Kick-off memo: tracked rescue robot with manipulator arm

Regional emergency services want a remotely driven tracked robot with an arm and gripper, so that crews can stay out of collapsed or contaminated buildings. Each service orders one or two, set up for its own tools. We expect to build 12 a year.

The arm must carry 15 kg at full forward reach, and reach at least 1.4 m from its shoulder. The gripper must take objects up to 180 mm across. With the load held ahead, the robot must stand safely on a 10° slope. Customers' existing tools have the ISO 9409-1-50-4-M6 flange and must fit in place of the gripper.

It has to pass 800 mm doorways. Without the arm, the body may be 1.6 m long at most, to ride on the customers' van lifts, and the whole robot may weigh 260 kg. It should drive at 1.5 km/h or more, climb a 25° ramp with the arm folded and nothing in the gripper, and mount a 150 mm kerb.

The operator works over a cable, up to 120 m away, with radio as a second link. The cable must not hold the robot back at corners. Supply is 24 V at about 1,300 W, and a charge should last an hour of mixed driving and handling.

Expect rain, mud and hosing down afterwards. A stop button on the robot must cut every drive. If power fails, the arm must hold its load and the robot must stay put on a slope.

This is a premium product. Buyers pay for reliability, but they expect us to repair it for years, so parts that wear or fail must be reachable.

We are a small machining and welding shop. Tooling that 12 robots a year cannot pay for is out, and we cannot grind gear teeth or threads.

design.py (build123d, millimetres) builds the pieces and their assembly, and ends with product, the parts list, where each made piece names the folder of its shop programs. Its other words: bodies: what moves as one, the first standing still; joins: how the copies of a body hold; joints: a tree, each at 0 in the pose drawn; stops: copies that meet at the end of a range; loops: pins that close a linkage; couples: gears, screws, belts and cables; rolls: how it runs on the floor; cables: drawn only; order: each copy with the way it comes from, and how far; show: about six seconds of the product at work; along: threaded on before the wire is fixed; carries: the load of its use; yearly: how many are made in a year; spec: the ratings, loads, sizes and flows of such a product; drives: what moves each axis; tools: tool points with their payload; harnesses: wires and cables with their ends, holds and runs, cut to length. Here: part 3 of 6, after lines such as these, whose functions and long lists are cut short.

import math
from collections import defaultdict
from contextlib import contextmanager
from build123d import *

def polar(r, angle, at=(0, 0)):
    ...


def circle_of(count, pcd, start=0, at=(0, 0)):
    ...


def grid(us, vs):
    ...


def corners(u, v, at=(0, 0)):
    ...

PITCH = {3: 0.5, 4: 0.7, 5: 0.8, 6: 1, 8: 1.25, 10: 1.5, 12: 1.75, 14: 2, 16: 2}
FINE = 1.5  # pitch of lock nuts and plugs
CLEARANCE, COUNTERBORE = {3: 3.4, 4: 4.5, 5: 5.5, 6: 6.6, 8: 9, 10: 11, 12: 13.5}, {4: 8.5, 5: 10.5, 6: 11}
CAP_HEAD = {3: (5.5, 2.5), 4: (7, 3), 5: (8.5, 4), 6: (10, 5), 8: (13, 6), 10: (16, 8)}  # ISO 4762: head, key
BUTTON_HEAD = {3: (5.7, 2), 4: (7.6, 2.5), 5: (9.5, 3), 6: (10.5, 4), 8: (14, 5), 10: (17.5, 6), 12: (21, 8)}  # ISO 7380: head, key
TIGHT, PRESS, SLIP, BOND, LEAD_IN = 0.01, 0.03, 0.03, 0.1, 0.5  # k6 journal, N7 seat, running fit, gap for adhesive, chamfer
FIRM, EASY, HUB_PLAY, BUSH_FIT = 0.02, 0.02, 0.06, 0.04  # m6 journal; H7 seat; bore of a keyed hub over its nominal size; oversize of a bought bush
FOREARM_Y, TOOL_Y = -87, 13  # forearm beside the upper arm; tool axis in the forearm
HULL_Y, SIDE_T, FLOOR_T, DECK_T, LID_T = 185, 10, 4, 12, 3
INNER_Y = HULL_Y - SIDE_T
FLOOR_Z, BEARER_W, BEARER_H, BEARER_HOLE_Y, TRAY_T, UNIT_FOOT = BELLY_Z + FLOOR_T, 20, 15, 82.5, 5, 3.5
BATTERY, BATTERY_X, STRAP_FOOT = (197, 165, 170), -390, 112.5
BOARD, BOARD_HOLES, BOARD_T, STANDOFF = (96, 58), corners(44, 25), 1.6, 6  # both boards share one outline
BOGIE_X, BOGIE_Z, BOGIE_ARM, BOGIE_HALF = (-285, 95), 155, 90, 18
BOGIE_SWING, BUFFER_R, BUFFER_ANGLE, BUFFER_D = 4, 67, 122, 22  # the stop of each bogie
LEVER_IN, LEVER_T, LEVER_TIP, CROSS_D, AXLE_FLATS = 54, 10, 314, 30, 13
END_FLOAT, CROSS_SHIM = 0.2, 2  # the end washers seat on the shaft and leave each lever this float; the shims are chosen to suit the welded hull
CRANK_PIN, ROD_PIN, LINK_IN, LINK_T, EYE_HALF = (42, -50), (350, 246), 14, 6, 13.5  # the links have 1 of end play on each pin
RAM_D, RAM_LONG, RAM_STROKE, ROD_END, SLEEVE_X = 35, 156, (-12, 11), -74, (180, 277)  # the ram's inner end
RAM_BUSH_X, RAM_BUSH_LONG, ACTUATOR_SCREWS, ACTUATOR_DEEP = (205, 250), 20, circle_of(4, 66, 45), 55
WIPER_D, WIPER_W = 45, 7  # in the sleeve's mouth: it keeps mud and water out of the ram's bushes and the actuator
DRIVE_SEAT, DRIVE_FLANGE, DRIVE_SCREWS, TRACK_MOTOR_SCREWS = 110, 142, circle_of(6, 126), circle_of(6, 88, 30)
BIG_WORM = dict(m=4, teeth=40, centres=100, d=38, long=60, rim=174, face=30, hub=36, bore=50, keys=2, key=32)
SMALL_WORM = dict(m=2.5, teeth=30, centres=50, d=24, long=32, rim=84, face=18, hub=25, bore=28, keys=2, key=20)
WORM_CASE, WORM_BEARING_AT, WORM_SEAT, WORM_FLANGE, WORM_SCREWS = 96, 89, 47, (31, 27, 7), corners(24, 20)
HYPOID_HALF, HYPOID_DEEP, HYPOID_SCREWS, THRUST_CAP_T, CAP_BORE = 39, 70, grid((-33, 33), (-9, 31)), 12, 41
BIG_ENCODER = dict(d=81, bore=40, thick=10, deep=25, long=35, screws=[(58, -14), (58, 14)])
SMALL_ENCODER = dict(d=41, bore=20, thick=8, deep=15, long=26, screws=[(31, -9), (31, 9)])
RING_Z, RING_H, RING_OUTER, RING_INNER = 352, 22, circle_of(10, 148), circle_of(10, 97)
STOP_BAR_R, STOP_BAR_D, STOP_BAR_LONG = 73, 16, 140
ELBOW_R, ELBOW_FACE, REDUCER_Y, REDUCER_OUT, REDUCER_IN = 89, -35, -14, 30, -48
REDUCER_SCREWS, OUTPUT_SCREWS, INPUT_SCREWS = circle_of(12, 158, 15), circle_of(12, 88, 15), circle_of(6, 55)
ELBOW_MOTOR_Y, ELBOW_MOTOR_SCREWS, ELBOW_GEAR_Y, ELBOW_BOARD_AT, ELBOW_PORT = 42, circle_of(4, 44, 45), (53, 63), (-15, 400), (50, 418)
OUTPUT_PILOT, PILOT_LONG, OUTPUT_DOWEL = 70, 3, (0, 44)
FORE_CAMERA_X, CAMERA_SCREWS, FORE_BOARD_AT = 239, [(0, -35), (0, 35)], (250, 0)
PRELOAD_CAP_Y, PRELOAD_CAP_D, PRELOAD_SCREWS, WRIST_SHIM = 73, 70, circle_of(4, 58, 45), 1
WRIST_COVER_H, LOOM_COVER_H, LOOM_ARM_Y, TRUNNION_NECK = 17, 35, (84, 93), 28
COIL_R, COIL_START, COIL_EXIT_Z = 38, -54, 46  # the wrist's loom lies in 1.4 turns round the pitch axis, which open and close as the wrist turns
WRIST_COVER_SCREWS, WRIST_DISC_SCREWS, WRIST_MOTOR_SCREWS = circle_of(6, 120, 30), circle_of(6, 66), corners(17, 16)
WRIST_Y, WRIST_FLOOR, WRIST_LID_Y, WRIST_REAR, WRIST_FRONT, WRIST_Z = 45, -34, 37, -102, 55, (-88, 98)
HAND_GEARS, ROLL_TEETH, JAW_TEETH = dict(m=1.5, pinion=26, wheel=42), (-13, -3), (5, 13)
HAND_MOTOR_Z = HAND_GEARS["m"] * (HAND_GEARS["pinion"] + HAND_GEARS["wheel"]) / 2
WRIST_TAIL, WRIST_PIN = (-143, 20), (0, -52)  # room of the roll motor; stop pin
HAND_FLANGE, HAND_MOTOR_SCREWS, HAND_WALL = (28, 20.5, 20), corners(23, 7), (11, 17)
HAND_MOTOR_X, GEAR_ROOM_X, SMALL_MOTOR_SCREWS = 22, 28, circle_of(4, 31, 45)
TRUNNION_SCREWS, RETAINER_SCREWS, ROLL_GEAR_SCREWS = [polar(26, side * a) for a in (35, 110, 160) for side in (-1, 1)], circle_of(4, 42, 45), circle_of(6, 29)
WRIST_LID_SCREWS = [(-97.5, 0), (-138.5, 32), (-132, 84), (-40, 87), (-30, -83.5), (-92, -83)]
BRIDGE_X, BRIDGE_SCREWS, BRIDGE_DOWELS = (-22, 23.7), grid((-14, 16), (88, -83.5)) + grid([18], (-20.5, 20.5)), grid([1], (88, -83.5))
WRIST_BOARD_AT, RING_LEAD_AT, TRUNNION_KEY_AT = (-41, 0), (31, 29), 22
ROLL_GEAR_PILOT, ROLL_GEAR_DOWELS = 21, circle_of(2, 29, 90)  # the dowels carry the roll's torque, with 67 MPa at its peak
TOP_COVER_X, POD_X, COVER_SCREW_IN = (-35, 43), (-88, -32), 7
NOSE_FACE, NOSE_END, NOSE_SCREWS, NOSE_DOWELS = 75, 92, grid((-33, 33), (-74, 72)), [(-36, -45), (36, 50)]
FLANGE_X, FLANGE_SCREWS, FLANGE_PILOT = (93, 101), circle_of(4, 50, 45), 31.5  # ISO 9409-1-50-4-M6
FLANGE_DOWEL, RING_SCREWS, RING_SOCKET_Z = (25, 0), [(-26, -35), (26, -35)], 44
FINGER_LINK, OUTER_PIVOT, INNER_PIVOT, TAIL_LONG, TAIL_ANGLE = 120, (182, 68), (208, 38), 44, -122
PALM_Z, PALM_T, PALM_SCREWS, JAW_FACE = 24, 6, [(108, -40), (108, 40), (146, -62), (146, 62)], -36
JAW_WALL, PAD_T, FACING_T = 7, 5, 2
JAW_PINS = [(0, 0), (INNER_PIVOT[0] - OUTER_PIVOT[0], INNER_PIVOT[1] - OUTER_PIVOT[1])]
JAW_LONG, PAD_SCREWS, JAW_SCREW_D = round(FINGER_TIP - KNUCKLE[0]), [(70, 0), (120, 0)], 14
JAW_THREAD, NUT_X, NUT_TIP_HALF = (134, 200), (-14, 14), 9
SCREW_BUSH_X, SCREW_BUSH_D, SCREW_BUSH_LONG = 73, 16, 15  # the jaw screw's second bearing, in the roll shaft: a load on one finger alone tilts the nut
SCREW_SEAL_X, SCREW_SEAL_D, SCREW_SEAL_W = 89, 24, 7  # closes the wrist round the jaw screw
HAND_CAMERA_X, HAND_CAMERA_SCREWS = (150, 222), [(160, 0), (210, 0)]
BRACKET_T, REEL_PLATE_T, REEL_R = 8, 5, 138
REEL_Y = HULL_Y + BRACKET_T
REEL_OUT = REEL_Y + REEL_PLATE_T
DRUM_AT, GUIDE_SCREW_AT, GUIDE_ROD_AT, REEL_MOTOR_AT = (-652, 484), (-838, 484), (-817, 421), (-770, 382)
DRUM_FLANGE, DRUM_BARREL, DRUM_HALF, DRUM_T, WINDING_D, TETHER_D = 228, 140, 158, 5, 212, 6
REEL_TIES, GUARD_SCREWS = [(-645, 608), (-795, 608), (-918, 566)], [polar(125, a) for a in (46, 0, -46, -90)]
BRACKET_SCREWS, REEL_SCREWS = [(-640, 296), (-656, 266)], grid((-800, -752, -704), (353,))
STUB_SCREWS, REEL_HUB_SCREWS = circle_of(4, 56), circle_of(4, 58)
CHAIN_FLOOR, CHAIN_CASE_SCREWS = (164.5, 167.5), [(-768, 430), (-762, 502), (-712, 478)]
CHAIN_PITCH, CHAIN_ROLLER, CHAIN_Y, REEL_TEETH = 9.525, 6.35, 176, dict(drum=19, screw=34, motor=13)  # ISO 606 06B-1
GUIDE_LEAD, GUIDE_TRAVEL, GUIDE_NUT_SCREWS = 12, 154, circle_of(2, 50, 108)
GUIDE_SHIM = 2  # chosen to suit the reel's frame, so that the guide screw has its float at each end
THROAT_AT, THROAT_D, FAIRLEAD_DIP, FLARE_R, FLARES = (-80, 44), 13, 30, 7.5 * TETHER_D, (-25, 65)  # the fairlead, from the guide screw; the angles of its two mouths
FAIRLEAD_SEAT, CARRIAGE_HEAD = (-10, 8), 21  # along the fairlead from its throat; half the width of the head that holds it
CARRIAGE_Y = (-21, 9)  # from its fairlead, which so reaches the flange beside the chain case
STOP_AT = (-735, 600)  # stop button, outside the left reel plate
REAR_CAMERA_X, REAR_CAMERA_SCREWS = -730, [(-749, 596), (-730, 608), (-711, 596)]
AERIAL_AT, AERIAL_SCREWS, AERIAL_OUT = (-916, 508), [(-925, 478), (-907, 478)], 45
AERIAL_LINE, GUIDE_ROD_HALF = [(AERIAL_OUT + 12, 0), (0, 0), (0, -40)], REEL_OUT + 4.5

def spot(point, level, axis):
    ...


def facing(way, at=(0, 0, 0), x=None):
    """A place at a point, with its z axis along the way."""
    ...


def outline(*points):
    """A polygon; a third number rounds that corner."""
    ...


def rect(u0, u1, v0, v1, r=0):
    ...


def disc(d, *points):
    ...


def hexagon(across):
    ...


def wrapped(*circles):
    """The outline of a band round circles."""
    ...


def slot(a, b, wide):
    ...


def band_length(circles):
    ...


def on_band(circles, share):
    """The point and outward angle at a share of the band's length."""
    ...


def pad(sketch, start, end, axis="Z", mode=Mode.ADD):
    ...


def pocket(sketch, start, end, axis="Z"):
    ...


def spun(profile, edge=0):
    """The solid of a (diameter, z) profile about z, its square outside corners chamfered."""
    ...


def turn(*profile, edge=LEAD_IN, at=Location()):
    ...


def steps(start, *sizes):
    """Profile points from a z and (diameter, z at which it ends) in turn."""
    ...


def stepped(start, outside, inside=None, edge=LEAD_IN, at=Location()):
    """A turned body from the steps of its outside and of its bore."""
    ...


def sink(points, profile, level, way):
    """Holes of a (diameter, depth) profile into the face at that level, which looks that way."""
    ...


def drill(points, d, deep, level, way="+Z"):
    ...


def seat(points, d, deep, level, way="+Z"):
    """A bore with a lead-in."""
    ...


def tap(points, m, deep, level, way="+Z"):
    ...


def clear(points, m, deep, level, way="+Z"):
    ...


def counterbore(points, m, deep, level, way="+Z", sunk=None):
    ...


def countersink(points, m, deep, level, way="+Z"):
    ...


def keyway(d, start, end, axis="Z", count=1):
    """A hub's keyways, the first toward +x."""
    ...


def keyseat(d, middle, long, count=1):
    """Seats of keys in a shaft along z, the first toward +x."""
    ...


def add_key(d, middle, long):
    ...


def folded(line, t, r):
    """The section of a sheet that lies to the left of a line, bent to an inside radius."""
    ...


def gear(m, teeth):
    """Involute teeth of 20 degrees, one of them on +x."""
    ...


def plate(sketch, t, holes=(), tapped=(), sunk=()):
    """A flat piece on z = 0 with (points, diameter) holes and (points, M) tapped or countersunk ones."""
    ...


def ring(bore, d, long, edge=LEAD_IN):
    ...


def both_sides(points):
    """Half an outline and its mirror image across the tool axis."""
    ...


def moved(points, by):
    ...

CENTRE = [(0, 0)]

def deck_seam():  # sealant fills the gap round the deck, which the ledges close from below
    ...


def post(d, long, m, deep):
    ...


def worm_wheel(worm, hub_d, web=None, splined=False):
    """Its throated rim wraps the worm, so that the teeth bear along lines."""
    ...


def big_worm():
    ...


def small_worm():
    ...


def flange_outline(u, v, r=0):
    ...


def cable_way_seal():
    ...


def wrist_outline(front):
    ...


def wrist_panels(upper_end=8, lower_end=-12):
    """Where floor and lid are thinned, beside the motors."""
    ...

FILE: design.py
def make_wrist_housing():
    motors = grid([0], (-HAND_MOTOR_Z, HAND_MOTOR_Z))
    with BuildPart() as housing:
        pad(wrist_outline(WRIST_FRONT), -WRIST_Y, WRIST_Y, "Y")
        pocket(rect(WRIST_TAIL[0], 24, *WRIST_Z), WRIST_LID_Y, WRIST_Y, "Y")
        pocket(outline((WRIST_REAR + 9, -79, 8.5), (HAND_WALL[0], -79, 8.2), (HAND_WALL[0], 79, 8.2), (WRIST_TAIL[0] + 9, 79, 8.5), (WRIST_TAIL[0] + 9, WRIST_TAIL[1] + 5, 8.5),
                       (WRIST_REAR + 9, WRIST_TAIL[1] + 5, 8)), WRIST_FLOOR, WRIST_Y, "Y")  # motors and board
        pocket(wrist_panels(), 4 - WRIST_Y, WRIST_FLOOR, "Y")
        pocket(disc(70), GEAR_ROOM_X, WRIST_FRONT, "X")  # gears
        for _, z in motors:
            pocket(slot((-8, z), (8, z), 44), HAND_WALL[1], WRIST_FRONT, "X")  # the motors go in from the front
        seat(motors, 40.1, HAND_WALL[1] - HAND_WALL[0] + 1, HAND_WALL[1], "+X")
        seat(CENTRE, 30 - TIGHT, 14, GEAR_ROOM_X, "+X")  # 3200 bearing
        drill(CENTRE, 24, GEAR_ROOM_X - HAND_WALL[0], GEAR_ROOM_X, "+X")
        tap([p for at in motors for p in moved(HAND_MOTOR_SCREWS, at)], 3, HAND_WALL[1] - HAND_WALL[0], HAND_WALL[1], "+X")
        tap(RETAINER_SCREWS, 4, 9, GEAR_ROOM_X, "+X")
        tap(NOSE_SCREWS, 6, 14, WRIST_FRONT, "+X")
        drill(NOSE_DOWELS, 4.98, 9, WRIST_FRONT, "+X")
        drill([RING_LEAD_AT], 7, WRIST_FRONT - HAND_WALL[0], WRIST_FRONT, "+X")
        seat(CENTRE, 66, 4, -WRIST_Y, "-Y")
        drill([WRIST_PIN], 7.98, WRIST_Y + WRIST_FLOOR, -WRIST_Y, "-Y")
        tap(TRUNNION_SCREWS, 5, 9, 4 - WRIST_Y, "-Y")
        tap(moved(BOARD_HOLES, WRIST_BOARD_AT), 3, WRIST_Y + WRIST_FLOOR, -WRIST_Y, "-Y")
        tap(WRIST_LID_SCREWS + BRIDGE_SCREWS, 4, 10, WRIST_LID_Y, "+Y")
        drill(BRIDGE_DOWELS, 4.98, 9, WRIST_LID_Y, "+Y")
        for (x0, x1), level, way in ((TOP_COVER_X, WRIST_Z[1], "+Z"), (POD_X, WRIST_Z[0], "-Z")):
            tap(cover_screws((x0, x1)), 4, 9, level, way)
            drill([(x0 + 25, 0)], 24, abs(level) - 79, level, way)  # service opening
    return housing.part


def cover_screws(span):
    return [(span[0] + COVER_SCREW_IN, 0), (span[1] - COVER_SCREW_IN, 0)]


def make_wrist_top_cover():
    x0, x1 = TOP_COVER_X
    with BuildPart() as cover:
        pad(rect(x0, x1, -36, 36, 5), 0, 22)
        chamfer(cover.edges().group_by(Axis.Z)[-1], 2)
        pocket(rect(x0 + 13, x1 - 13, -32, 32, 8.5), 0, 18)
        counterbore(cover_screws(TOP_COVER_X), 4, 22, 22, sunk=4)
    return cover.part


def make_wrist_pod():
    x0, x1 = POD_X
    with BuildPart() as pod:
        pad(outline((-38, 0), (38, 0), (38, 27, 24), (-38, 27, 24)), x0, x1, "X")
        pocket(rect(x0 + 13, x1 - 13, -26, 26, 8.5), 0, 18)
        counterbore(cover_screws(POD_X), 4, 27, 27, sunk=9)
    return pod.part


def make_wrist_lid():  # carries nothing: with the wrist pitched, it slides out from behind the forearm's plate and bares the board's plugs
    with BuildPart() as lid:
        pad(wrist_outline(BRIDGE_X[0] - 0.2), WRIST_LID_Y, WRIST_Y, "Y")
        pocket(wrist_panels(BRIDGE_X[0] - 6, BRIDGE_X[0] - 6), WRIST_LID_Y, WRIST_Y - LID_T, "Y")
        countersink(WRIST_LID_SCREWS, 4, WRIST_Y - WRIST_LID_Y, WRIST_Y, "+Y")
    return lid.part


def make_wrist_bridge():  # carries the far trunnion
    t = WRIST_Y - WRIST_LID_Y
    with BuildPart() as bridge:
        pad(rect(*BRIDGE_X, *WRIST_Z), WRIST_LID_Y, WRIST_Y, "Y")
        seat(CENTRE, 32, t, WRIST_Y, "+Y")
        drill(BRIDGE_DOWELS, 5.02, t, WRIST_Y, "+Y")
        countersink(BRIDGE_SCREWS, 4, t, WRIST_Y, "+Y")
    return bridge.part


def make_drive_trunnion():  # z = 0 on the wrist housing's side
    with BuildPart() as trunnion:
        stepped(-4, [(66 - BOND, 1), (35, 2), (30 + TIGHT, 10.8), (28, 33), (25, 48), (20 - BOND, 57)])
        keyseat(28, TRUNNION_KEY_AT, SMALL_WORM["key"], SMALL_WORM["keys"])
        countersink(TRUNNION_SCREWS, 5, 5, 1)
    return trunnion.part


def make_cable_trunnion():
    end = LOOM_ARM_Y[1] - TOOL_Y - WRIST_Y
    with BuildPart() as trunnion:
        stepped(-7.8, [(32.04, 0), (36, 2), (30 + TIGHT, 11), (TRUNNION_NECK - SLIP, end)], [(22, end)])
    return trunnion.part


def make_loom_arm():  # turns with the wrist; the coil's inner end is tied to its cross bar, so that nothing twists in the trunnion
    low, top = LOOM_ARM_Y
    with BuildSketch() as finger:
        add(outline(*both_sides([(0, 4), (COIL_R - 3, 4, 3.2), (COIL_R - 3, 15, 2), (COIL_R + 3, 15, 2)])))
        Circle(20)
        fillet([v for v in finger.vertices() if abs(abs(v.Y) - 4) < 0.01 and v.X < 20], 3.2)
    with BuildPart() as arm:
        pad(disc(40), low, top)
        pad(finger.sketch, top - 3, top)
        seat(CENTRE, TRUNNION_NECK, top - low, low, "-Z")
        tap([(0, (low + top) / 2)], 4, 8, -20, "-X")
    return arm.part


def make_wrist_nose():
    low, top = WRIST_Z
    with BuildPart() as nose:
        pad(outline((WRIST_FRONT, low), (NOSE_FACE, low, 4), (NOSE_FACE, top, 16), (WRIST_FRONT, top)), -WRIST_Y, WRIST_Y, "Y")
        pad(disc(71), NOSE_FACE, NOSE_END, "X")
        drill(CENTRE, 57, NOSE_END - WRIST_FRONT, NOSE_END, "+X")
        seat(CENTRE, 62 - PRESS, 12, NOSE_END, "+X")  # 61908 bearings
        seat(CENTRE, 62 - PRESS, 14, WRIST_FRONT, "-X")
        counterbore(NOSE_SCREWS, 6, NOSE_FACE - WRIST_FRONT, NOSE_FACE, "+X")
        countersink(RING_SCREWS, 3, NOSE_FACE - WRIST_FRONT, WRIST_FRONT, "-X")
        drill(NOSE_DOWELS, 5.02, 9, WRIST_FRONT, "-X")
        seat([(0, HAND_MOTOR_Z)], 23, 11, WRIST_FRONT, "-X")  # bush of the roll pinion's outer end
        drill([RING_LEAD_AT], 7, NOSE_FACE - WRIST_FRONT, NOSE_FACE, "+X")
    return nose.part


ROLL_PINION = [WRIST_FRONT + 2 + at - HAND_MOTOR_X for at in ROLL_TEETH]


def make_roll_pinion():  # z = 0 on its motor's face
    start, end = ROLL_PINION
    with BuildPart() as pinion:
        pad(gear(HAND_GEARS["m"], HAND_GEARS["pinion"]), start, end)
        stepped(7, [(24, start + 1), (20 - SLIP, end + 10)])
        seat(CENTRE, 12 + SLIP, end + 3, 7, "-Z")
        keyway(12, 7, end + 10)
    return pinion.part


def make_roll_shaft():
    back, face = FLANGE_X
    with BuildPart() as shaft:
        stepped(WRIST_FRONT + 2, [(40 + TIGHT, NOSE_END), (43.5, back), (104, face)],
                [(17, SCREW_BUSH_X), (SCREW_BUSH_D, SCREW_SEAL_X), (SCREW_SEAL_D, face - 5), (FLANGE_PILOT, face)])  # seats of an ISO 3547 bush and a DIN 3760 seal
        tap(ROLL_GEAR_SCREWS, 4, 10, WRIST_FRONT + 2, "-Z")
        seat(CENTRE, ROLL_GEAR_PILOT, PILOT_LONG + 0.5, WRIST_FRONT + 2, "-Z")
        drill(ROLL_GEAR_DOWELS, 4.98, 9.5, WRIST_FRONT + 2, "-Z")
        tap(FLANGE_SCREWS, 6, face - back, face)
        drill([FLANGE_DOWEL], 5.98, face - back, face)
        clear(RING_SCREWS, 3, face - back, face)
        pocket(slot((0, RING_SOCKET_Z), (0, 60), 17), back, face)
    return shaft.part


def make_roll_gear():  # z = 0 on the roll shaft's end
    with BuildPart() as wheel:
        pad(gear(HAND_GEARS["m"], HAND_GEARS["wheel"]), -13, -3)
        stepped(-4, [(46, 0), (ROLL_GEAR_PILOT - SLIP, PILOT_LONG)])
        drill(CENTRE, 17, 13 + PILOT_LONG, PILOT_LONG)
        drill(ROLL_GEAR_DOWELS, 5.02, 7.5, 0)
        countersink(ROLL_GEAR_SCREWS, 4, 13, -13, "-Z")
    return wheel.part


def make_jaw_gear():
    with BuildPart() as wheel:
        pad(gear(HAND_GEARS["m"], HAND_GEARS["wheel"]), 5, 13)
        stepped(0, [(16, 6)])
        seat(CENTRE, 10 + SLIP, 13, 13)
        keyway(10, 0, 13)
        drill(RETAINER_SCREWS, 10.5, 8, 13)  # the retainer's screws pass here
    return wheel.part


def make_hand_pinion():
    with BuildPart() as pinion:
        pad(gear(HAND_GEARS["m"], HAND_GEARS["pinion"]), 0, 10)
        stepped(9, [(22, 22)])
        seat(CENTRE, 10 + SLIP, 22, 22)
        seat(CENTRE, 10 + SLIP, 1, 0, "-Z")
        keyway(10, 0, 22)
    return pinion.part


def make_bearing_retainer():
    return plate(disc(56), 3, [(CENTRE, 24)], sunk=[(RETAINER_SCREWS, 4)])


def make_jaw_screw():
    with BuildPart() as screw:
        stepped(7, [(10, 16), (10 + TIGHT, GEAR_ROOM_X + 13), (JAW_SCREW_D - SLIP, JAW_THREAD[0]), (JAW_SCREW_D, JAW_THREAD[1])])
        keyseat(10, GEAR_ROOM_X + 6, 10)
    return screw.part


# ================================================================ gripper
def make_gripper_base():
    back = FLANGE_X[1]
    with BuildPart() as base:
        pad(outline(*both_sides([(back, 50), (153, 72), (153, 57), (back + 12, 33, 8.5)])), -PALM_Z, PALM_Z)
        pad(disc(FLANGE_PILOT - 0.06), back - 4, back, "X")
        drill(CENTRE, 17, 16, back - 4, "-X")
        clear(FLANGE_SCREWS, 6, 12, back, "-X")
        drill([FLANGE_DOWEL], 6.02, 12, back, "-X")
        tap(PALM_SCREWS, 5, 12, PALM_Z)
        tap(PALM_SCREWS, 5, 12, -PALM_Z, "-Z")
    return base.part


def make_palm_plate():
    shape = outline(*both_sides([(FLANGE_X[1] + 0.5, 50, 2), (170, 80, 10), (194, 80, 10), (222, 42, 10)]))
    return plate(shape, PALM_T, [(PALM_SCREWS, CLEARANCE[5]), (both_sides([OUTER_PIVOT, INNER_PIVOT]), 8), (HAND_CAMERA_SCREWS, CLEARANCE[4])])


LINK_EYES, TAIL_PIN = [(0, 0), (FINGER_LINK, 0)], polar(TAIL_LONG, TAIL_ANGLE)


def make_outer_link():
    half = PALM_Z - 0.3
    with BuildSketch() as crank:
        add(slot(*LINK_EYES, 20))
        add(wrapped((0, 0, 10), (*TAIL_PIN, 7.5)))
        fillet(crank.vertices().sort_by_distance((6, -10, 0))[0], 6.5)
    with BuildPart() as link:
        pad(slot(*LINK_EYES, 20), -half, half)
        pad(crank.sketch, -7, 7)  # tail
        seat(LINK_EYES, 8, 2 * half, half)
        seat([TAIL_PIN], 7.98, 14, 7)
    return link.part


def make_inner_link():
    half = PALM_Z - 0.3
    with BuildPart() as link:
        pad(slot(*LINK_EYES, 15), -half, half)
        seat(LINK_EYES, 8, 2 * half, half)
    return link.part


def make_jaw():
    half = PALM_Z + PALM_T
    with BuildPart() as jaw:
        pad(outline((-11, 11, 9), (-11, -10, 9), (16, JAW_FACE - 3, 8), (40, JAW_FACE - 3), (48, JAW_FACE, 12), (JAW_LONG, JAW_FACE), (JAW_LONG, JAW_FACE + 12, 3), (40, 11, 20)), -half, half)
        pocket(rect(-40, 46, -PALM_Z, PALM_Z, 8.2), JAW_FACE - 3, 11, "Y")
        for side in (-1, 1):
            pocket(outline((JAW_LONG - 14, side * half), (JAW_LONG, side * half), (JAW_LONG, side * (half - 10))), JAW_FACE, 11, "Y")
        pocket(rect(52, JAW_LONG - 14, -21, 21, 8.5), JAW_FACE + JAW_WALL, 11, "Y")
        drill(JAW_PINS, 8, 2 * half, half)
        clear(PAD_SCREWS, 5, JAW_WALL, JAW_FACE, "-Y")
    return jaw.part


def pad_outline():
    half = PALM_Z + PALM_T - 1
    return outline(*both_sides([(52, half, 2), (JAW_LONG - 14, half), (JAW_LONG, half - 10)]))


def make_jaw_pad():
    return plate(pad_outline(), PAD_T, tapped=[(PAD_SCREWS, 5)])


def make_jaw_facing():
    return plate(pad_outline(), FACING_T, [(PAD_SCREWS, 7)])


def make_jaw_nut():
    rear, front = NUT_X
    with BuildPart() as nut:
        prongs = [(rear, 26, 2), (-NUT_TIP_HALF, 35, 5.2), (-NUT_TIP_HALF, 46, 2), (NUT_TIP_HALF, 46, 2), (NUT_TIP_HALF, 35, 5.2), (front, 26, 2)]
        pad(outline(*both_sides(prongs)), -15, 15)  # the front prongs shut the jaws, the rear ones open them
        for side in (-1, 1):
            pocket(slot((0, side * 22), (0, side * 60), 8.1), -15, 15)
            pocket(rect(*sorted((side * 11, side * 60)), -7.3, 7.3, 5.2), rear, front, "X")
        tap(CENTRE, JAW_SCREW_D, front - rear, front, "+X")
    return nut.part


# ================================================================ reel
def make_reel_bracket():
    shape = outline((-811, 364, 4), (-811, 314, 8), (-733, 267, 20), (-650, 248, 12), (-624, 304, 10), (-682, 341), (-692, 364, 4))
    return plate(shape, BRACKET_T, [(BRACKET_SCREWS, CLEARANCE[8])], [(REEL_SCREWS, 6)])


def reel_plate(tapped=(), holes=()):
    x, z = DRUM_AT
    shape = outline((x, z + REEL_R), (-825, z + REEL_R, 60), (-940, 574, 25), (-975, 463, 10), (-927, 438, 10), (-889, 342, 15), (x - 30, 342), (x, z - REEL_R)) + disc(2 * REEL_R, DRUM_AT)
    return plate(shape, REEL_PLATE_T, [([DRUM_AT], 48.4), ([GUIDE_SCREW_AT, GUIDE_ROD_AT], 24.3), (REEL_TIES, CLEARANCE[8]),
                                       (REEL_SCREWS + moved(GUARD_SCREWS, DRUM_AT), CLEARANCE[6]), *holes],
                 [(moved(REEL_HUB_SCREWS, DRUM_AT) + AERIAL_SCREWS, 4), (tapped, 5)])


def make_right_reel_plate():
    return reel_plate(tapped=REAR_CAMERA_SCREWS)


def make_left_reel_plate():
    return reel_plate(holes=[(CHAIN_CASE_SCREWS, CLEARANCE[5]), ([STOP_AT], 22.5)])  # IEC 60947-5-1 panel hole


def make_reel_boss():
    with BuildPart() as boss:
        stepped(-REEL_PLATE_T, [(24, 0), (42, 8)], [(16, 5), (0, 8)], edge=1)
    return boss.part


def make_reel_guard():
    return plate((disc(264) - disc(236)) & outline((0, 0), polar(300, -96), (300, -200), (300, 200), polar(300, 76)), 12, tapped=[(GUARD_SCREWS, 6)])


def make_reel_tie():
    return post(14, 2 * REEL_Y, 8, 18)


def make_guide_rod():
    with BuildPart() as rod:
        pad(disc(16) - disc(12), -GUIDE_ROD_HALF, GUIDE_ROD_HALF)
    return rod.part


def make_reel_hub():
    with BuildPart() as hub:
        stepped(-13, [(48, 0), (68, 4), (30, 10)], [(42 + EASY, -4), (37, -2), (16, 10)])  # 61905 bearing, whose standing outer ring slides in; M16 x 1.5
        clear(REEL_HUB_SCREWS, 4, 4, 4)
    return hub.part


def make_drum_barrel():
    with BuildPart() as barrel:
        stepped(-DRUM_HALF, [(DRUM_BARREL, DRUM_HALF)], [(DRUM_BARREL - 6, DRUM_HALF)], edge=0)
        drill([(0, 0)], 12, 6, DRUM_BARREL / 2, "+X")  # for the grommet of the tether's inner end
    return barrel.part


def make_drum_flange():
    return plate(disc(DRUM_FLANGE), DRUM_T, [(CENTRE, 30.3), (circle_of(4, 100, 45), 26)], [(STUB_SCREWS, 5)])


def make_drum_stub():  # z = 0 on the drum's flange
    shoulder = REEL_OUT - 13 - DRUM_HALF - DRUM_T
    with BuildPart() as stub:
        stepped(-DRUM_T, [(30, 0), (70, 5), (30, shoulder), (25 + TIGHT, shoulder + 9)], [(12.5, shoulder + 9)])
        keyseat(30, 13, 14)
        countersink(STUB_SCREWS, 5, 5, 5)
    return stub.part


def on_fairlead(along, up=0):
    """From the guide screw, a point behind the fairlead's throat and over its axis."""
    return polar(up, 90 + FAIRLEAD_DIP, polar(along, 180 + FAIRLEAD_DIP, THROAT_AT))


FAIRLEAD_PLACE = facing(spot(polar(1, 180 + FAIRLEAD_DIP), 0, "Y"), spot(THROAT_AT, 0, "Y"), "+Y")


def make_fairlead():  # a bell mouth: the tether keeps its least bend radius whether it leaves level, straight down or 65 degrees aside
    inlet, outlet = ([polar(FLARE_R, 180 - share * angle, (THROAT_D / 2 + FLARE_R, land)) for share in (0, 0.5, 1)] for angle, land in zip(FLARES, (-1, 1)))
    start, end, shoulder = inlet[2][1], outlet[2][1], FAIRLEAD_SEAT[1]
    with BuildPart() as fairlead:
        with BuildSketch(Plane.XZ):
            with BuildLine():
                ThreePointArc(*inlet[::-1])
                Line(inlet[0], outlet[0])
                ThreePointArc(*outlet)
                Polyline(outlet[2], (33.5, end), (35, end - 1.5), (35, end - 4), (16, shoulder), (12.45, shoulder), (12.45, -8), (12.5, -8),
                         (12.5, start + LEAD_IN), (12, start), inlet[2])  # its end is M25 x 1.5
            make_face()
        revolve(axis=Axis.Z)
    return fairlead.part


def make_guide_carriage():
    rod, (front, rear) = (GUIDE_ROD_AT[0] - GUIDE_SCREW_AT[0], GUIDE_ROD_AT[1] - GUIDE_SCREW_AT[1]), FAIRLEAD_SEAT
    top = [(*on_fairlead(along, CARRIAGE_HEAD), 3) for along in FAIRLEAD_SEAT]
    with BuildPart() as carriage:
        pad(outline((-24, -18, 10.5), (rod[0] - 14, rod[1] - 16, 10), (rod[0] + 18, rod[1] - 16, 12), (24, 14, 10), (12, 32, 10), (-24, 32, 10), (*on_fairlead(front, -27), 10.5), *top,
                    (*on_fairlead(rear, -45), 10)), *CARRIAGE_Y, "Y")
        pad(outline(*top, on_fairlead(rear, -18), on_fairlead(front, -18)), CARRIAGE_Y[1], CARRIAGE_HEAD, "Y")
        seat(CENTRE, 32, 30, CARRIAGE_Y[0], "-Y")
        seat([rod], 16.3, 30, CARRIAGE_Y[0], "-Y")
        tap(GUIDE_NUT_SCREWS, 4, 14, CARRIAGE_Y[0], "-Y")
        with Locations(FAIRLEAD_PLACE):
            Cylinder(25 / 2, 2 * (rear - front), mode=Mode.SUBTRACT)
    return carriage.part


def make_chain_case():  # carries the reel's motor; the left reel plate is its lid
    back, floor = CHAIN_FLOOR
    with BuildPart() as case:
        pad(wrapped(*chain_wheels(12)), back, REEL_Y, "Y")
        pocket(wrapped(*chain_wheels(9)) - disc(12, *CHAIN_CASE_SCREWS), floor, REEL_Y, "Y")
        pocket(rect(-830, -690, 330, 365), HULL_Y - 0.5, REEL_Y, "Y")  # clears the reel's bracket
        for points, d in (([DRUM_AT], 72), ([GUIDE_SCREW_AT, REEL_MOTOR_AT], 22), ([GUIDE_ROD_AT], 16.2)):
            drill(points, d, floor - back, floor, "+Y")
        countersink(moved(SMALL_MOTOR_SCREWS, REEL_MOTOR_AT), 3, floor - back, floor, "+Y")
        tap(CHAIN_CASE_SCREWS, 5, 13, REEL_Y, "+Y")
    return case.part


def make_aerial_bracket():  # y = 0 on the reel's plate, z = 0 under the aerial
    with BuildPart() as bracket:
        pad(folded(AERIAL_LINE, 2, 2), -16, 16, "X")
        clear([(x - AERIAL_AT[0], z - AERIAL_AT[1]) for x, z in AERIAL_SCREWS], 4, 2, 0, "-Y")
        drill([(0, AERIAL_OUT)], 10.3, 2, 0)
    return bracket.part


# ================================================================ bought parts
PIECES, SOLD_AS = {}, {}


def buy(name, sold_as, maker, *sizes, **facts):
    PIECES[name], SOLD_AS[name] = {"bought": sold_as, **facts}, (maker, sizes)
    return name


def thread(d, start, end, at=(0, 0), male=False, pitch=None):
    return {"male": male, "d": d, "pitch": pitch or PITCH[d], "from": [*at, start], "to": [*at, end]}


def screw(kind, m, long):
    tip = min(0.12 * m, 0.6)
    shank = [(0, -long), (m - 2 * tip, -long), (m, tip - long)]
    d, key = (CAP_HEAD if kind == "Cap" else BUTTON_HEAD)[m]
    head = {"Cap": [(m, 0), (d, 0), (d, 0.9 * m), (0.9 * d, m)],
            "Button": [(m, 0), (d, 0), (d, 0.08 * m), (0.9 * d, 0.22 * m), (0.5 * d, 0.55 * m)],
            "Countersunk": [(m, -0.62 * m), (2.24 * m, 0)]}[kind]
    top = head[-1][1]
    with BuildPart() as piece:
        turn(*shank, *head, (0, top), edge=0)
        pocket(hexagon(key), top - 0.45 * m, top)
    return piece.part


def nut(m, across, high, collar=0):
    with BuildPart() as piece:
        pad(hexagon(across), 0, high)
        if collar:
            turn((0, high), (0.94 * across, high), (0.8 * across, high + collar), (0, high + collar))
        drill(CENTRE, m, high + collar, high + collar)
    return piece.part


def slotted_nut(m, d, high):
    with BuildPart() as piece:
        turn((m, 0), (d - 9, 0), (d, 2), (d, high), (m, high), edge=0)
        with PolarLocations(d / 2, 4):
            Box(5, 5, 3 * high, mode=Mode.SUBTRACT)
    return piece.part


def shoulder_screw(d, long, m, tail, head, high, key):
    with BuildPart() as piece:
        stepped(-long - tail, [(m, -long), (d - SLIP, 0), (head, high)], edge=0.3)
        pocket(hexagon(key), high / 3, high)
    return piece.part


def standoff(m, across, long, stud):
    with BuildPart() as piece:
        pad(hexagon(across), 0, long)
        pad(disc(m), -stud, 0)
        tap(CENTRE, m, long - 0.8, long)
    return piece.part


def turned_part(start, outside, inside=None, key=0):
    with BuildPart() as piece:
        stepped(start, outside, inside)
        if key:
            pocket(hexagon(key), outside[-1][1] - 5, outside[-1][1])
    return piece.part


def parallel_key(d, long):
    with BuildPart() as piece:
        add_key(d, 0, long)
    return piece.part


def bearing_ring(bore, d, wide, taper, inner):
    """A taper bearing's cup has its back on z = 0."""
    race, land = bore + 0.32 * (d - bore), bore + 0.68 * (d - bore)
    back, front = (bore + 0.55 * (d - bore), bore + 0.8 * (d - bore))
    with BuildPart() as piece:
        if not taper:
            stepped(0, [(race if inner else d, wide)], [(bore, wide)] if inner else [(land, 0.5), (race + 0.1, wide - 0.5), (land, wide)])
        elif inner:
            turn((bore, 0), (race, 0), (back - 0.1, 0.1 * wide), (front - 0.1, 0.78 * wide), (race, wide), (bore, wide))
        else:
            turn((back, 0), (d, 0), (d, 0.78 * wide), (front, 0.78 * wide), (back, 0.1 * wide))
    return piece.part


def lip_seal(bore, d, wide):
    with BuildPart() as piece:
        turn((d + 0.04, 0), (d + 0.04, wide), (bore + 2, wide), (bore + 2, 3), (bore - 0.04, 2), (bore - 0.04, 1.2), (bore + 4, 1.2), (bore + 4, wide - 2), (d - 3, wide - 2), (d - 3, 0))
    return piece.part


def o_ring(bore, cord):
    with BuildPart() as piece:
        Torus((bore + cord) / 2, cord / 2)
    return piece.part


def slewing_ring(inner):
    with BuildPart() as piece:
        race = [(122, 0), (122, 7), (130, 11), (122, 15), (122, RING_H)]
        if inner:
            turn((80, RING_H), (80, 0), *race)
            tap(RING_INNER, 5, RING_H, RING_H)
        else:
            turn((165, RING_H), (165, 0), *moved(race, (0.2, 0)))
            counterbore(RING_OUTER, 5, RING_H, RING_H, sunk=5.4)
    return piece.part


def shaft_room(d):
    sink(CENTRE, steps(0, (d + 0.1, 6.95), (d + 4.1, 11.05)), 3, "+Z")


def gear_motor(d, long, pilot, shaft, holes, m, flange=None):
    """Gear head, motor and the cover of brake and encoder, behind the mounting face on z = 0."""
    with BuildPart() as case:
        stepped(-long, [(d - 3, -0.78 * long), (d, -0.38 * long), (d - 2, -0.35 * long), (d, 0), (pilot, 3)])
        if flange:
            pad(flange_outline(*flange), -m - 2, 0)
            clear(holes, m, m + 2, 0)
        else:
            tap(holes, m, 2.2 * m, 0)
        shaft_room(shaft)
    return case.part


def hypoid_gear_motor():
    half, low = HYPOID_HALF, WORM_FLANGE[1]
    with BuildPart() as case:
        pad(rect(-half, half, -low, 80, 5), -HYPOID_DEEP, 0)
        stepped(0, [(CAP_BORE - 0.1, 3)])
        stepped(-half, [(64, half + 4), (76, 170), (72, 222)], at=facing("-X", (0, 65, -HYPOID_DEEP / 2)))
        shaft_room(15)
        clear(HYPOID_SCREWS, 6, HYPOID_DEEP, 0)
    return case.part


def motor_shaft(d, long, key):
    with BuildPart() as shaft:
        stepped(-8, [(d + 4, -4), (d, long)])
        add_key(d, *key)
    return shaft.part


def reducer_part(which):
    with BuildPart() as piece:
        if which == "housing":
            stepped(-40, [(140, 0), (175, 14), (140, REDUCER_OUT - 3.5)], [(55.2, 2), (118.2, REDUCER_OUT - 3.5)])
            clear(REDUCER_SCREWS, 6, 14, 14)
        elif which == "output":
            stepped(2.1, [(118, REDUCER_OUT)], [(55.2, REDUCER_OUT)])
            tap(OUTPUT_SCREWS, 6, 9, REDUCER_OUT)
            seat(CENTRE, OUTPUT_PILOT, PILOT_LONG + 1, REDUCER_OUT)
            drill([OUTPUT_DOWEL], 5.98, 9, REDUCER_OUT)
        else:
            stepped(REDUCER_IN, [(64, -40.1), (55, REDUCER_OUT + 1)], [(46, REDUCER_OUT + 1)])
            tap(INPUT_SCREWS, 4, 6, REDUCER_IN, "-Z")
    return piece.part


def encoder_reader(size):
    near = size["d"] / 2 + 0.2
    return plate(rect(near, near + size["deep"], -size["long"] / 2, size["long"] / 2, 2), size["thick"], [(size["screws"], CLEARANCE[3])])


def actuator_case():
    """Gear case, the tube of the rod, and the motor beside it; z = 0 on the mounting face."""
    with BuildPart() as case:
        pad(rect(-30, 30, -30, 30, 6) + slot((-68, 0), (0, 0), 56), -ACTUATOR_DEEP, 0)
        stepped(0, [(54, 62)], at=Pos(-68, 0))
        stepped(0, [(40 - BOND, 1.5), (24, 70)])
        drill(CENTRE, 16.1, 70, 70)
        pocket(disc(20.2), 24 + RAM_STROKE[0], 40 + RAM_STROKE[1])  # the rod's nut runs between these ends
        clear(ACTUATOR_SCREWS, 6, ACTUATOR_DEEP, 0)
    return case.part


ROD_TIP = ROD_PIN[0] + ROD_END - SLEEVE_X[0]


def terminal_cap():
    with BuildPart() as cap:
        stepped(2, [(16, 11)])
        pocket(hexagon(9.95), 2, 9.5)
    return cap.part


BATTERY_POSTS, MOUNT_H = [(-78, -55), (78, -55)], 5


def terminals(points, z):
    """M6 studs with their nuts, over the room of a cable lug."""
    pad(disc(6, *points), z, z + 9)
    for point in points:
        pad(Pos(*point) * hexagon(10), z + 1.5, z + 6.5)


def tie_mount():
    with BuildPart() as mount:
        pad(rect(-8, 8, -8, 8), 0, 1.5)
        pad(rect(-5, 5, 0, MOUNT_H) - rect(-2.6, 2.6, 1.5, MOUNT_H - 1.5), -2.5, 2.5, "Y")
    return mount.part


def battery():
    x, y, z = BATTERY
    with BuildPart() as block:
        pad(rect(-x / 2, x / 2, -y / 2, y / 2, 5), 0, z)
        pad(disc(16, *BATTERY_POSTS), z, z + 3)
        terminals(BATTERY_POSTS, z + 3)
    return block.part


def cased_unit(half, wide, high, sockets=(), studs=()):
    """A box on a foot with two holes, with sockets or terminal studs on top."""
    with BuildPart() as unit:
        pad(rect(-half - 6, half + 6, -wide / 2, wide / 2, 3), 0, UNIT_FOOT)
        pad(rect(6 - half, half - 6, -wide / 2, wide / 2, 3), UNIT_FOOT, high)
        for x, y, *halves in sockets:
            pad(Pos(x, y) * flange_outline(*halves), high, high + 4)
        if studs:
            terminals(studs, high)
        clear(grid((-half, half), [0]), 4, UNIT_FOOT, UNIT_FOOT)
    return unit.part


def rocker_switch():
    with BuildPart() as switch:
        pad(rect(-21, 21, -13, 13, 2), 0, 2.5)
        pad(outline((-16, 2.5), (16, 2.5), (16, 9), (0, 5), (-16, 4)), -9, 9, "Y")
        pad(rect(-18.3, 18.3, -10.4, 10.4, 2), -18, 0)
        pad(outline((-19, -LID_T - 0.05), (19, -LID_T - 0.05), (18.3, -10), (-18.3, -10)), -4, 4, "Y")  # snap wings
        pocket(rect(16, 17.3, -11, 11) + rect(-17.3, -16, -11, 11), -15, -1)
        pocket(rect(16, 20, -11, 11) + rect(-20, -16, -11, 11), -2, -1)
    return switch.part


def gland(m, stud, across, high, bore):
    """As it is closed on its cables."""
    with BuildPart() as piece:
        turn((bore, -stud), (m, -stud), (m, 0), (across - 1, 0), (across - 1, high - 4), (across - 7, high), (bore, high))
        pad(hexagon(across) - disc(m), 0, 4)
        drill(CENTRE, m - 4, stud + high - 8, -stud, "-Z")
    return piece.part


def m12_socket(keyways):
    """The keyways in its insert take only a plug of the same coding."""
    with BuildPart() as socket:
        stepped(-16, [(13, -11), (16, 0), (21, 4), (12, 12)])
        pocket(disc(10) - disc(8.2), 5, 12)
        for angle in keyways:
            pocket(Rot(0, 0, angle) * rect(3, 4.5, -0.8, 0.8), 5, 12)
        drill(circle_of(4, 5, 45), 1, 7, 12)
    return socket.part


def stop_button():
    with BuildPart() as button:
        turn((0, -40), (20, -40), (20, -14), (22, -14), (22, 0), (30, 0), (30, 12), (24, 12), (24, 20), (40, 22), (40, 30), (30, 35), (0, 35))
    return button.part


def camera_head(z):
    """The drum, its axis along y."""
    turn((0, -32), (80, -32), (92, -26), (92, 26), (80, 32), (0, 32), at=facing("+Y", (0, 0, z)))

def swivel(play, at):
    """The headed journal of a camera's axis, or with play its room."""
    return at * spun([(0, 0), *steps(0, (16 + play, 10 - play), (22 + play, 14 + play)), (0, 14 + play)])


TILT_Z = 112


def forearm_camera(which):
    with BuildPart() as camera:
        if which == "foot":
            pad(wrapped((*CAMERA_SCREWS[0], 8), (12, 0, 8), (*CAMERA_SCREWS[1], 8), (-12, 0, 8)), 0, 4)
            turn((0, 0), (32, 0), (32, 16), (40, 18), (40, 34), (0, 34))
            add(swivel(0, Pos(0, 0, 34)))
            clear(CAMERA_SCREWS, 5, 4, 4)
        elif which == "neck":
            turn((0, 34.1), (40, 34.1), (58, 38), (58, 74), (0, 74))
            pocket(disc(92.4, (0, TILT_Z)), -32.1, 32.1, "Y")
            pad(wrapped((0, 50, 12), (0, TILT_Z, 18)), 32.1, 38, "Y")  # the head's arm
            pad(disc(24, (0, 50)), 20, 33, "Y")
            add(swivel(0, facing("-Y", (0, 32.1, TILT_Z))))
            add(swivel(0.1, Pos(0, 0, 34)), mode=Mode.SUBTRACT)
        else:
            camera_head(TILT_Z)
            side = Pos(0, TILT_Z) * Rot(0, 0, -18)
            pad(side * rect(-36, -6, -25, 25, 4), -36, -24, "Y")
            pad(side * disc(5, *corners(6, 8, (-20, 0))), -37, -36, "Y")  # screw heads
            stepped(30, [(36, 48)], [(0, 46.5), (28, 48)], at=facing("+X", (0, 0, TILT_Z)))  # lens
            add(swivel(0.1, facing("-Y", (0, 32.1, TILT_Z))), mode=Mode.SUBTRACT)
    return camera.part


REAR_CAMERA_Z, PAN_Y = 758, -22


def rear_camera(head):  # y = 0 on the reel plate's outside
    top = DRUM_AT[1] + REEL_R
    with BuildPart() as camera:
        if head:
            stepped(top + 40.1, [(34, REAR_CAMERA_Z - 40)], at=Pos(0, PAN_Y))
            camera_head(REAR_CAMERA_Z)
            pad(rect(-33, 33, top + 46, REAR_CAMERA_Z + 44, 12), -48, -20, "Y")
            pocket(rect(-29, 29, top + 78, REAR_CAMERA_Z + 34, 6), -48, -46, "Y")
        else:
            pad(rect(-29, 29, top - 34, top + 24, 4), -5, 0, "Y")
            pad(rect(-30, 30, -45, 0, 4), top + 18, top + 26)
            for x in (-29, 26):  # the bracket's gussets
                pad(outline((-5, top - 22), (-5, top + 18), (-38, top + 18)), x, x + 3, "X")
            stepped(top + 26, [(44, top + 40)], at=Pos(0, PAN_Y))
            clear(moved(REAR_CAMERA_SCREWS, (-REAR_CAMERA_X, 0)), 5, 5, 0, "+Y")
        add(swivel(0.1 * head, Pos(0, PAN_Y, top + 40)), mode=Mode.SUBTRACT if head else Mode.ADD)
    return camera.part


def rear_camera_window():
    with BuildPart() as window:
        pad(rect(-29, 29, DRUM_AT[1] + REEL_R + 78, REAR_CAMERA_Z + 34, 6), -48, -46, "Y")
        stepped(48, [(24, 51)], [(0, 49), (16, 51)], at=facing("-Y", (0, 0, REAR_CAMERA_Z - 6)))
        pad(rect(-20, 20, REAR_CAMERA_Z - 56, REAR_CAMERA_Z - 32, 2), -49, -48, "Y")  # the light sensor in its panel
        pad(disc(9, (0, REAR_CAMERA_Z - 49)) + disc(3, *grid((-14, 14), [REAR_CAMERA_Z - 36])), -50, -49, "Y")
    return window.part


def gripper_camera():
    with BuildPart() as camera:
        pad(outline((-22, 0), (22, 0), (22, 26, 5), (-22, 26, 5)), *HAND_CAMERA_X, "X")
        drill([(0, 13)], 16, 2, HAND_CAMERA_X[1], "+X")
        tap(HAND_CAMERA_SCREWS, 4, 8, 0, "-Z")
    return camera.part


def roll_ring(rotor):
    middle = NOSE_FACE + 9
    with BuildPart() as piece:
        if rotor:
            stepped(middle + 0.1, [(104, FLANGE_X[0])], [(72, FLANGE_X[0])])
            stepped(FLANGE_X[0] - 1, [(16, FLANGE_X[1] - 4)], at=Pos(0, RING_SOCKET_Z - 0.5))  # under the flange's face, clear of any tool
            tap(RING_SCREWS, 3, 6, FLANGE_X[0])
        else:
            stepped(NOSE_FACE, [(100, middle)], [(71.3, middle)])
            tap(RING_SCREWS, 3, 6, NOSE_FACE, "-Z")
    return piece.part


def reel_ring_stator():
    with BuildPart() as piece:
        stepped(-2, [(16, 10), (26, 20), (20, 36)], [(6.1, 8), (0, 36)])
        stepped(0, [(15, 26), (19, 48)], at=facing("+X", (0, 0, 27)))
    return piece.part


def tether_winding():
    turns = (2 * DRUM_HALF - 4) // TETHER_D
    crest = [(WINDING_D - drop, (k + share - turns / 2) * TETHER_D) for k in range(turns) for share, drop in ((0, 4), (0.3, 0), (0.7, 0))]
    end = turns * TETHER_D / 2
    with BuildPart() as winding:
        turn((DRUM_BARREL, -end), *crest, (WINDING_D - 4, end), (DRUM_BARREL, end), edge=0)
        pocket(disc(18), 0, DRUM_BARREL / 2 + 2, "X")  # its first turn starts at the grommet
    return winding.part


def chain_wheels(out=0):
    places = {"drum": DRUM_AT, "screw": GUIDE_SCREW_AT, "motor": REEL_MOTOR_AT}
    return [(*at, CHAIN_PITCH / 2 / math.sin(math.pi / REEL_TEETH[name]) + out) for name, at in places.items()]


CHAIN_LINKS = round(band_length(chain_wheels()) / CHAIN_PITCH)
CHAIN_PINS = [on_band(chain_wheels(), k / CHAIN_LINKS)[0] for k in range(CHAIN_LINKS)]


def roller_chain():
    with BuildPart() as chain:
        for y in (-5.5, 2.9):
            pad(wrapped(*chain_wheels(4.1)) - wrapped(*chain_wheels(-4.1)), y, y + 2.6, "Y")
        pad(disc(CHAIN_ROLLER, *CHAIN_PINS), -2.9, 2.9, "Y")
    return chain.part


def chain_sprocket(teeth, bore, hub):
    r = CHAIN_PITCH / 2 / math.sin(math.pi / teeth)
    with BuildSketch() as rim:
        Circle(r + 2.5)
        with PolarLocations(0, teeth):
            add(wrapped((r + 0.3, 0, CHAIN_ROLLER / 2 + 0.35), (r + 6, 0, 5.6)), mode=Mode.SUBTRACT)
    with BuildPart() as sprocket:
        pad(rim.sketch, -2.6, 2.6)
        stepped(-8, [(hub, 0)])
        seat(CENTRE, bore + SLIP, 11, -8, "-Z")
        keyway(bore, -8, 3)
    return sprocket.part


def guide_screw():
    with BuildPart() as piece:
        stepped(-REEL_OUT - 4, [(12 - SLIP, END_FLOAT - REEL_Y), (14, 11 - REEL_Y), (20, CHAIN_Y - 8), (14, REEL_Y - END_FLOAT - GUIDE_SHIM), (12 - SLIP, REEL_OUT + 4)])
        add_key(14, CHAIN_Y - 2, 10)
    return piece.part


def guide_nut():
    with BuildPart() as piece:
        pad(wrapped((*GUIDE_NUT_SCREWS[0], 7), (0, 0, 19), (*GUIDE_NUT_SCREWS[1], 7), (0, 0, 19)), CARRIAGE_Y[0] - 4, CARRIAGE_Y[0], "Y")
        pad(disc(31.9), *CARRIAGE_Y, "Y")
        drill(CENTRE, 20.1, 34, CARRIAGE_Y[1], "+Y")
        clear(GUIDE_NUT_SCREWS, 4, 4, CARRIAGE_Y[0] - 4, "-Y")
    return piece.part


def aerial_base():
    with BuildPart() as base:
        stepped(-12, [(10, 0), (15, 8), (13, 34)])
        with Locations((0, 0, 39)):
            Sphere(7, mode=Mode.SUBTRACT)
    return base.part


def aerial_whip():
    with BuildPart() as whip:
        Sphere(7)
        turn((0, 0), (10, 0), (10, 14), (13, 18), (12, 130), (6, 340), (0, 340))
    return whip.part


YELLOW = "#dfe021 paint"
STEEL, DARK = {"material": "steel", "finish": "steel"}, {"material": "steel", "finish": "blackened steel"}
BEARINGS = {"6204": (20, 47, 14), "61905 2RS": (25, 42, 9), "61908 2RS": (40, 62, 12), "71906 2RS": (30, 47, 9), "7200": (10, 30, 9), "3200": (10, 30, 14),
            "32005": (25, 47, 15), "32007": (35, 62, 18), "32010": (50, 80, 20)}
for number, sizes in BEARINGS.items():
    taper = len(number) == 5
    kind = "taper roller" if taper else "thin section ball" if number[0] == "6" else "angular contact ball"
    for part in ("inner", "outer"):
        buy(f"Bearing {number} {part}", "sealed deep groove ball bearing 6204 2RS C3, 20 x 47 x 14" if number == "6204" else f"{kind} bearing {number}, {' x '.join(map(str, sizes))}", bearing_ring, *sizes, taper, part == "inner",
            material="bearing steel", finish="steel")
for m, d, high in ((25, 38, 7), (35, 52, 8), (40, 58, 9), (50, 70, 11)):
    buy(f"Lock nut M{m}", f"self-locking slotted nut DIN 981 M{m}x1.5", slotted_nut, m, d, high, **STEEL, threads=[thread(m, 0, high, pitch=FINE)])
for m, across, high in ((10, 16, 5), (12, 18, 6), (16, 24, 8)):
    buy(f"Thin nut M{m}", f"ISO4035 M{m}", nut, m, across, high)
for m, *sizes in ((4, 7, 3.2, 1.8), (6, 10, 5.2, 1.8), (10, 16, 8.4, 3)):
    buy(f"Stop nut M{m}", f"ISO10511 M{m}", nut, m, *sizes)
buy("Battery rod", "ROD M6x180", turned_part, -180, [(6, 0)])
for long in (25, 40):
    buy(f"Button screw M12x{long}", f"button head screw ISO 7380 M12 x {long}, A2-70", screw, "Button", 12, long, material="stainless steel", finish="stainless steel", threads=[thread(12, 0, -long, male=True)])
for m, across, high, pitch in ((10, 13, 3, 0.75), (12, 15, 3, FINE), (16, 20, 4, FINE), (22, 28, 6, FINE), (25, 30, 4, FINE)):
    buy(f"Panel nut M{m}", f"panel nut M{m}x{pitch}", nut, m, across, high, material="brass", finish="nickel", threads=[thread(m, 0, high, pitch=pitch)])
buy("Washer M12", "ISO7089 M12", ring, 13, 24, 2.5, 0)
buy("Lever shim", f"pack of stainless shim rings DIN 988 30 x 42, {CROSS_SHIM} thick in steps of 0.1", ring, CROSS_D + 0.1, 42, CROSS_SHIM, 0, material="stainless steel", finish="steel")
buy("Guide shim", f"pack of stainless shim rings DIN 988 12 x 18, {GUIDE_SHIM} thick in steps of 0.1", ring, 12.1, 18, GUIDE_SHIM, 0, material="stainless steel", finish="steel")
buy("Wrist shim", f"laminated stainless shim 42 x 46.8 x {WRIST_SHIM}, in leaves of 0.025", ring, 42, 46.8, WRIST_SHIM, 0, material="stainless steel", finish="steel")
for m, long in ((4, 6), (6, 8), (10, 10)):
    buy(f"Set screw M{m}", f"ISO4026 M{m}x{long}", turned_part, -long, [(m, 0)], None, m / 2)
for d, long in ((5, 16), (6, 16), (8, 20), (8, 24), (8, 30), (STOP_BAR_D, STOP_BAR_LONG)):
    buy(f"Dowel {d}x{long}", f"ISO2338 {d}x{long}", turned_part, 0, [(d, long)])
buy("Pull dowel", "dowel with internal thread ISO 8735 6 x 20", turned_part, 0, [(6, 20)], [(0, 12), (3.3, 20)], **STEEL)
for d, long, m, tail, *head in ((8, 60, 6, 11, 13, 5.5, 4), (12, 40, 10, 16, 18, 9, 6)):
    buy(f"Shoulder screw {d}x{long}", f"shoulder screw ISO 7379 {d} x {long}, M{m}, 12.9, zinc-nickel plated", shoulder_screw, d, long, m, tail, *head, material="steel", finish="steel",
        threads=[thread(m, -long, -long - tail, male=True)])
buy("Standoff M3", f"hexagon standoff M3 x {STANDOFF}, male and female", standoff, 3, 5.5, STANDOFF, 3, material="brass", finish="nickel",
    threads=[thread(3, 0, -3, male=True), thread(3, STANDOFF, 0.8)])
buy("Worm plug", "screw plug M32x1.5 with hexagon socket", turned_part, -11, [(29.6, -7), (32, 0)], [(22, -8), (0, 0)], 12, **STEEL, threads=[thread(32, 0, -7, male=True, pitch=FINE)])
buy("Hub plug", "screw plug DIN 908 M16x1.5", turned_part, -10, [(16, 0), (21, 3)], None, 8, **STEEL, threads=[thread(16, 0, -10, male=True, pitch=FINE)])
buy("Bogie bush", "wrapped bronze bush 30 x 34 x 36", ring, CROSS_D + 0.06, 34 + BUSH_FIT, 2 * BOGIE_HALF, material="bronze", finish="bronze")
for name, bore, d, long in (("Ram", RAM_D, RAM_D + 4, RAM_BUSH_LONG), ("Pinion", 20, 23, 10), ("Tube", 40, 44, 6), ("Screw", JAW_SCREW_D, SCREW_BUSH_D, SCREW_BUSH_LONG)):
    buy(f"{name} bush", f"wrapped bronze bush, PTFE lined, {bore} x {d} x {long}", ring, bore + 0.04, d + BUSH_FIT, long, material="bronze", finish="bronze")
buy("Bogie buffer", f"polyurethane sleeve 14 x {BUFFER_D} x 16, 95 Shore A", ring, 14 + BOND, BUFFER_D, 16, material="TPU", finish="black rubber")
buy("Battery packer", "self-adhesive closed-cell foam strip 100 x 20 x 10", plate, rect(-50, 50, -10, 10), INNER_Y - BATTERY[1], material="foam", finish="black rubber")
buy("Battery pad", "self-adhesive closed-cell foam strip 100 x 12 x 4", plate, rect(-50, 50, -6, 6), 4, material="foam", finish="black rubber")
buy("Deck seam", "peelable polyurethane seam sealant, yellow, from the cartridge", deck_seam, material="TPU", finish=YELLOW)
buy("Cable way seal", PIECES["Deck seam"]["bought"], cable_way_seal, material="TPU", finish=YELLOW)
buy("Terminal cap", "push-on insulating cap for M6 terminals", terminal_cap, material="rubber EPDM", finish="black rubber")
buy("Guide bush", "sintered bronze bush 12 x 16 x 10", ring, 12.02, 16 + BUSH_FIT, 10, material="bronze", finish="bronze")
buy("Grommet", "push-in grommet for a 6 mm cable, hole 12, wall 3", turned_part, -5, [(13.5, -3.5), (12, 0), (16, 1.5)], [(7, 1.5)], material="rubber EPDM", finish="black rubber")
for bore, d in ((45, 62), (60, 72)):
    buy(f"Shaft seal {bore}", f"rotary shaft seal {bore} x {d} x 8, NBR", lip_seal, bore, d, 8, material="rubber NBR", finish="black rubber")
buy("Shaft seal 14", f"rotary shaft seal with dust lip {JAW_SCREW_D} x {SCREW_SEAL_D} x {SCREW_SEAL_W}, NBR", lip_seal, JAW_SCREW_D - SLIP, SCREW_SEAL_D, SCREW_SEAL_W, material="rubber NBR", finish="black rubber")
buy("Ram wiper", f"press-in rod wiper {RAM_D} x {WIPER_D} x {WIPER_W}, NBR", lip_seal, RAM_D - SLIP, WIPER_D, WIPER_W, material="rubber NBR", finish="black rubber")
buy("Turret O ring", "ORING 190.5x3", o_ring, 190.5, 3, material="rubber NBR", finish="black rubber")
SLEWING = "bolted crossed roller bearing 80 x 165 x 22, static 50.9 kN"
buy("Turret bearing inner", SLEWING, slewing_ring, True, **STEEL, grams=1121, threads=[thread(5, RING_H, 0, p) for p in RING_INNER])
buy("Turret bearing outer", SLEWING, slewing_ring, False, **STEEL, grams=1479)

# Matched sets from a gear works: the shop can neither hob a throat nor grind a thread. Their bronze bears 660 MPa on the flanks (DIN 3996);
# at the rated torques the shoulder's has 425, the wrist's 425 and the turret's 220. With leads of 6 degrees they start at an efficiency of 0.39.
for name, size, maker, grams, *wheel in (("Big", BIG_WORM, big_worm, 2800, 70, 12), ("Small", SMALL_WORM, small_worm, 580, 40)):
    sold_as = f"worm gear set, centres {size['centres']}, module {size['m']}, {size['teeth']} to 1"
    buy(f"{name} worm", f"case-hardened and ground worm shaft of {sold_as}", maker, material="case-hardening steel 16MnCr5", finish="steel")
    buy(f"{name} worm wheel", f"throated CuAl10Fe5Ni5 wheel of {sold_as}", worm_wheel, size, *wheel, material="bronze", finish="bronze", grams=grams)
buy("Splined worm wheel", PIECES["Big worm wheel"]["bought"] + ", bore splined to ISO 14", worm_wheel, BIG_WORM, 70, 12, True, material="bronze", finish="bronze", grams=2850)

MOTORS = {  # rating; diameter, length, pilot, holes, screw, half sizes and corner of a flange; shaft, its length, key; grams
    "Track": ("flat brushless motor 500 W, 60 to 1, 50 rpm, 76 N m, brake", (100, 168, 61.9, TRACK_MOTOR_SCREWS, 6, None), (22, 62, (37, 45)), 6000),
    "Turret": ("170 W, 30 to 1, 100 rpm, 13.5 N m, brake", (50, 168, WORM_SEAT - 0.1, WORM_SCREWS, 6, WORM_FLANGE), (15, 32, (20, 20)), 1800),
    "Elbow": ("150 W, 5 to 1, 600 rpm, 2.1 N m, brake", (52, 118, 31.9, ELBOW_MOTOR_SCREWS, 4, None), (12, 22, (16, 10)), 1300),
    "Wrist": ("110 W, 45 to 1, 100 rpm, 8.6 N m, brake", (39, 150, 21.9, WRIST_MOTOR_SCREWS, 3, (20.5, 19.8, 2)), (12, 31, (19, 22)), 900),
    "Roll": ("40 W, 285 to 1, 14 rpm, 16 N m, brake, multi-turn absolute sensor", (40, 152, 21.9, HAND_MOTOR_SCREWS, 3, HAND_FLANGE), (12, 31, (19, 22)), 780),
    "Jaw": ("70 W, 15 to 1, 280 rpm, 2.1 N m, multi-turn absolute sensor", (40, 112, 21.9, HAND_MOTOR_SCREWS, 3, HAND_FLANGE), (10, 22, (16, 10)), 540),
    "Reel": ("60 W, 30 to 1, 100 rpm, 4.6 N m, slip clutch, IP66", (42, 130, 21.9, SMALL_MOTOR_SCREWS, 3, None), (10, 22, (10, 12)), 750)}
for name, (rating, (d, long, pilot, holes, m, flange), shaft, grams) in MOTORS.items():
    sold_as = f"planetary gear motor {d} mm, 24 V DC, {rating}, encoder"
    buy(f"{name} motor", sold_as, gear_motor, d, long, pilot, shaft[0], holes, m, flange, **DARK, grams=grams, threads=[thread(m, 0, -2.2 * m, p) for p in holes if not flange])
    buy(f"{name} motor shaft", sold_as, motor_shaft, *shaft, **STEEL)
SHOULDER_MOTOR = "hypoid gear motor, 24 V DC, 360 W, 56 to 1, 54 rpm, 53 N m, brake, encoder, IP66"
buy("Shoulder motor", SHOULDER_MOTOR, hypoid_gear_motor, **DARK, grams=4600)
buy("Shoulder motor shaft", SHOULDER_MOTOR, motor_shaft, 15, 70, (45.5, 45), **STEEL)
REDUCER = "strain wave reducer, hollow unit 40, 160 to 1, 294 N m, bore 46"
buy("Elbow reducer housing", REDUCER, reducer_part, "housing", **STEEL, grams=5236)
buy("Elbow reducer output", REDUCER, reducer_part, "output", **STEEL, grams=1540, threads=[thread(6, REDUCER_OUT, REDUCER_OUT - 9, p) for p in OUTPUT_SCREWS])
buy("Elbow reducer input", REDUCER, reducer_part, "input", **STEEL, grams=660, threads=[thread(4, REDUCER_IN, REDUCER_IN + 6, p) for p in INPUT_SCREWS])
for name, size in (("Big", BIG_ENCODER), ("Small", SMALL_ENCODER)):
    sold_as = f"magnetic encoder ring and reader {size['d']}, bore {size['bore']}, absolute 18 bit, 5 V"
    buy(f"{name} encoder ring", sold_as, ring, size["bore"], size["d"], size["thick"], **STEEL)
    buy(f"{name} encoder reader", sold_as, encoder_reader, size, material="PBT", finish="black plastic")
ACTUATOR = f"linear actuator 24 V DC, 100 W, 5 kN, stroke {RAM_STROKE[1] - RAM_STROKE[0]} between end switches, self-locking screw, encoder, absolute sensor"
buy("Lever actuator", ACTUATOR, actuator_case, material="aluminium", finish="aluminium", grams=1700)
buy("Lever actuator rod", ACTUATOR, turned_part, 24, [(20, 40), (16, ROD_TIP), (10, ROD_TIP + 14)], material="steel", finish="chrome", threads=[thread(10, ROD_TIP, ROD_TIP + 14, male=True)])

BLACK = {"material": "ABS", "finish": "black plastic"}
WHITE = {"material": "aluminium", "finish": "#e4e6e8 paint"}
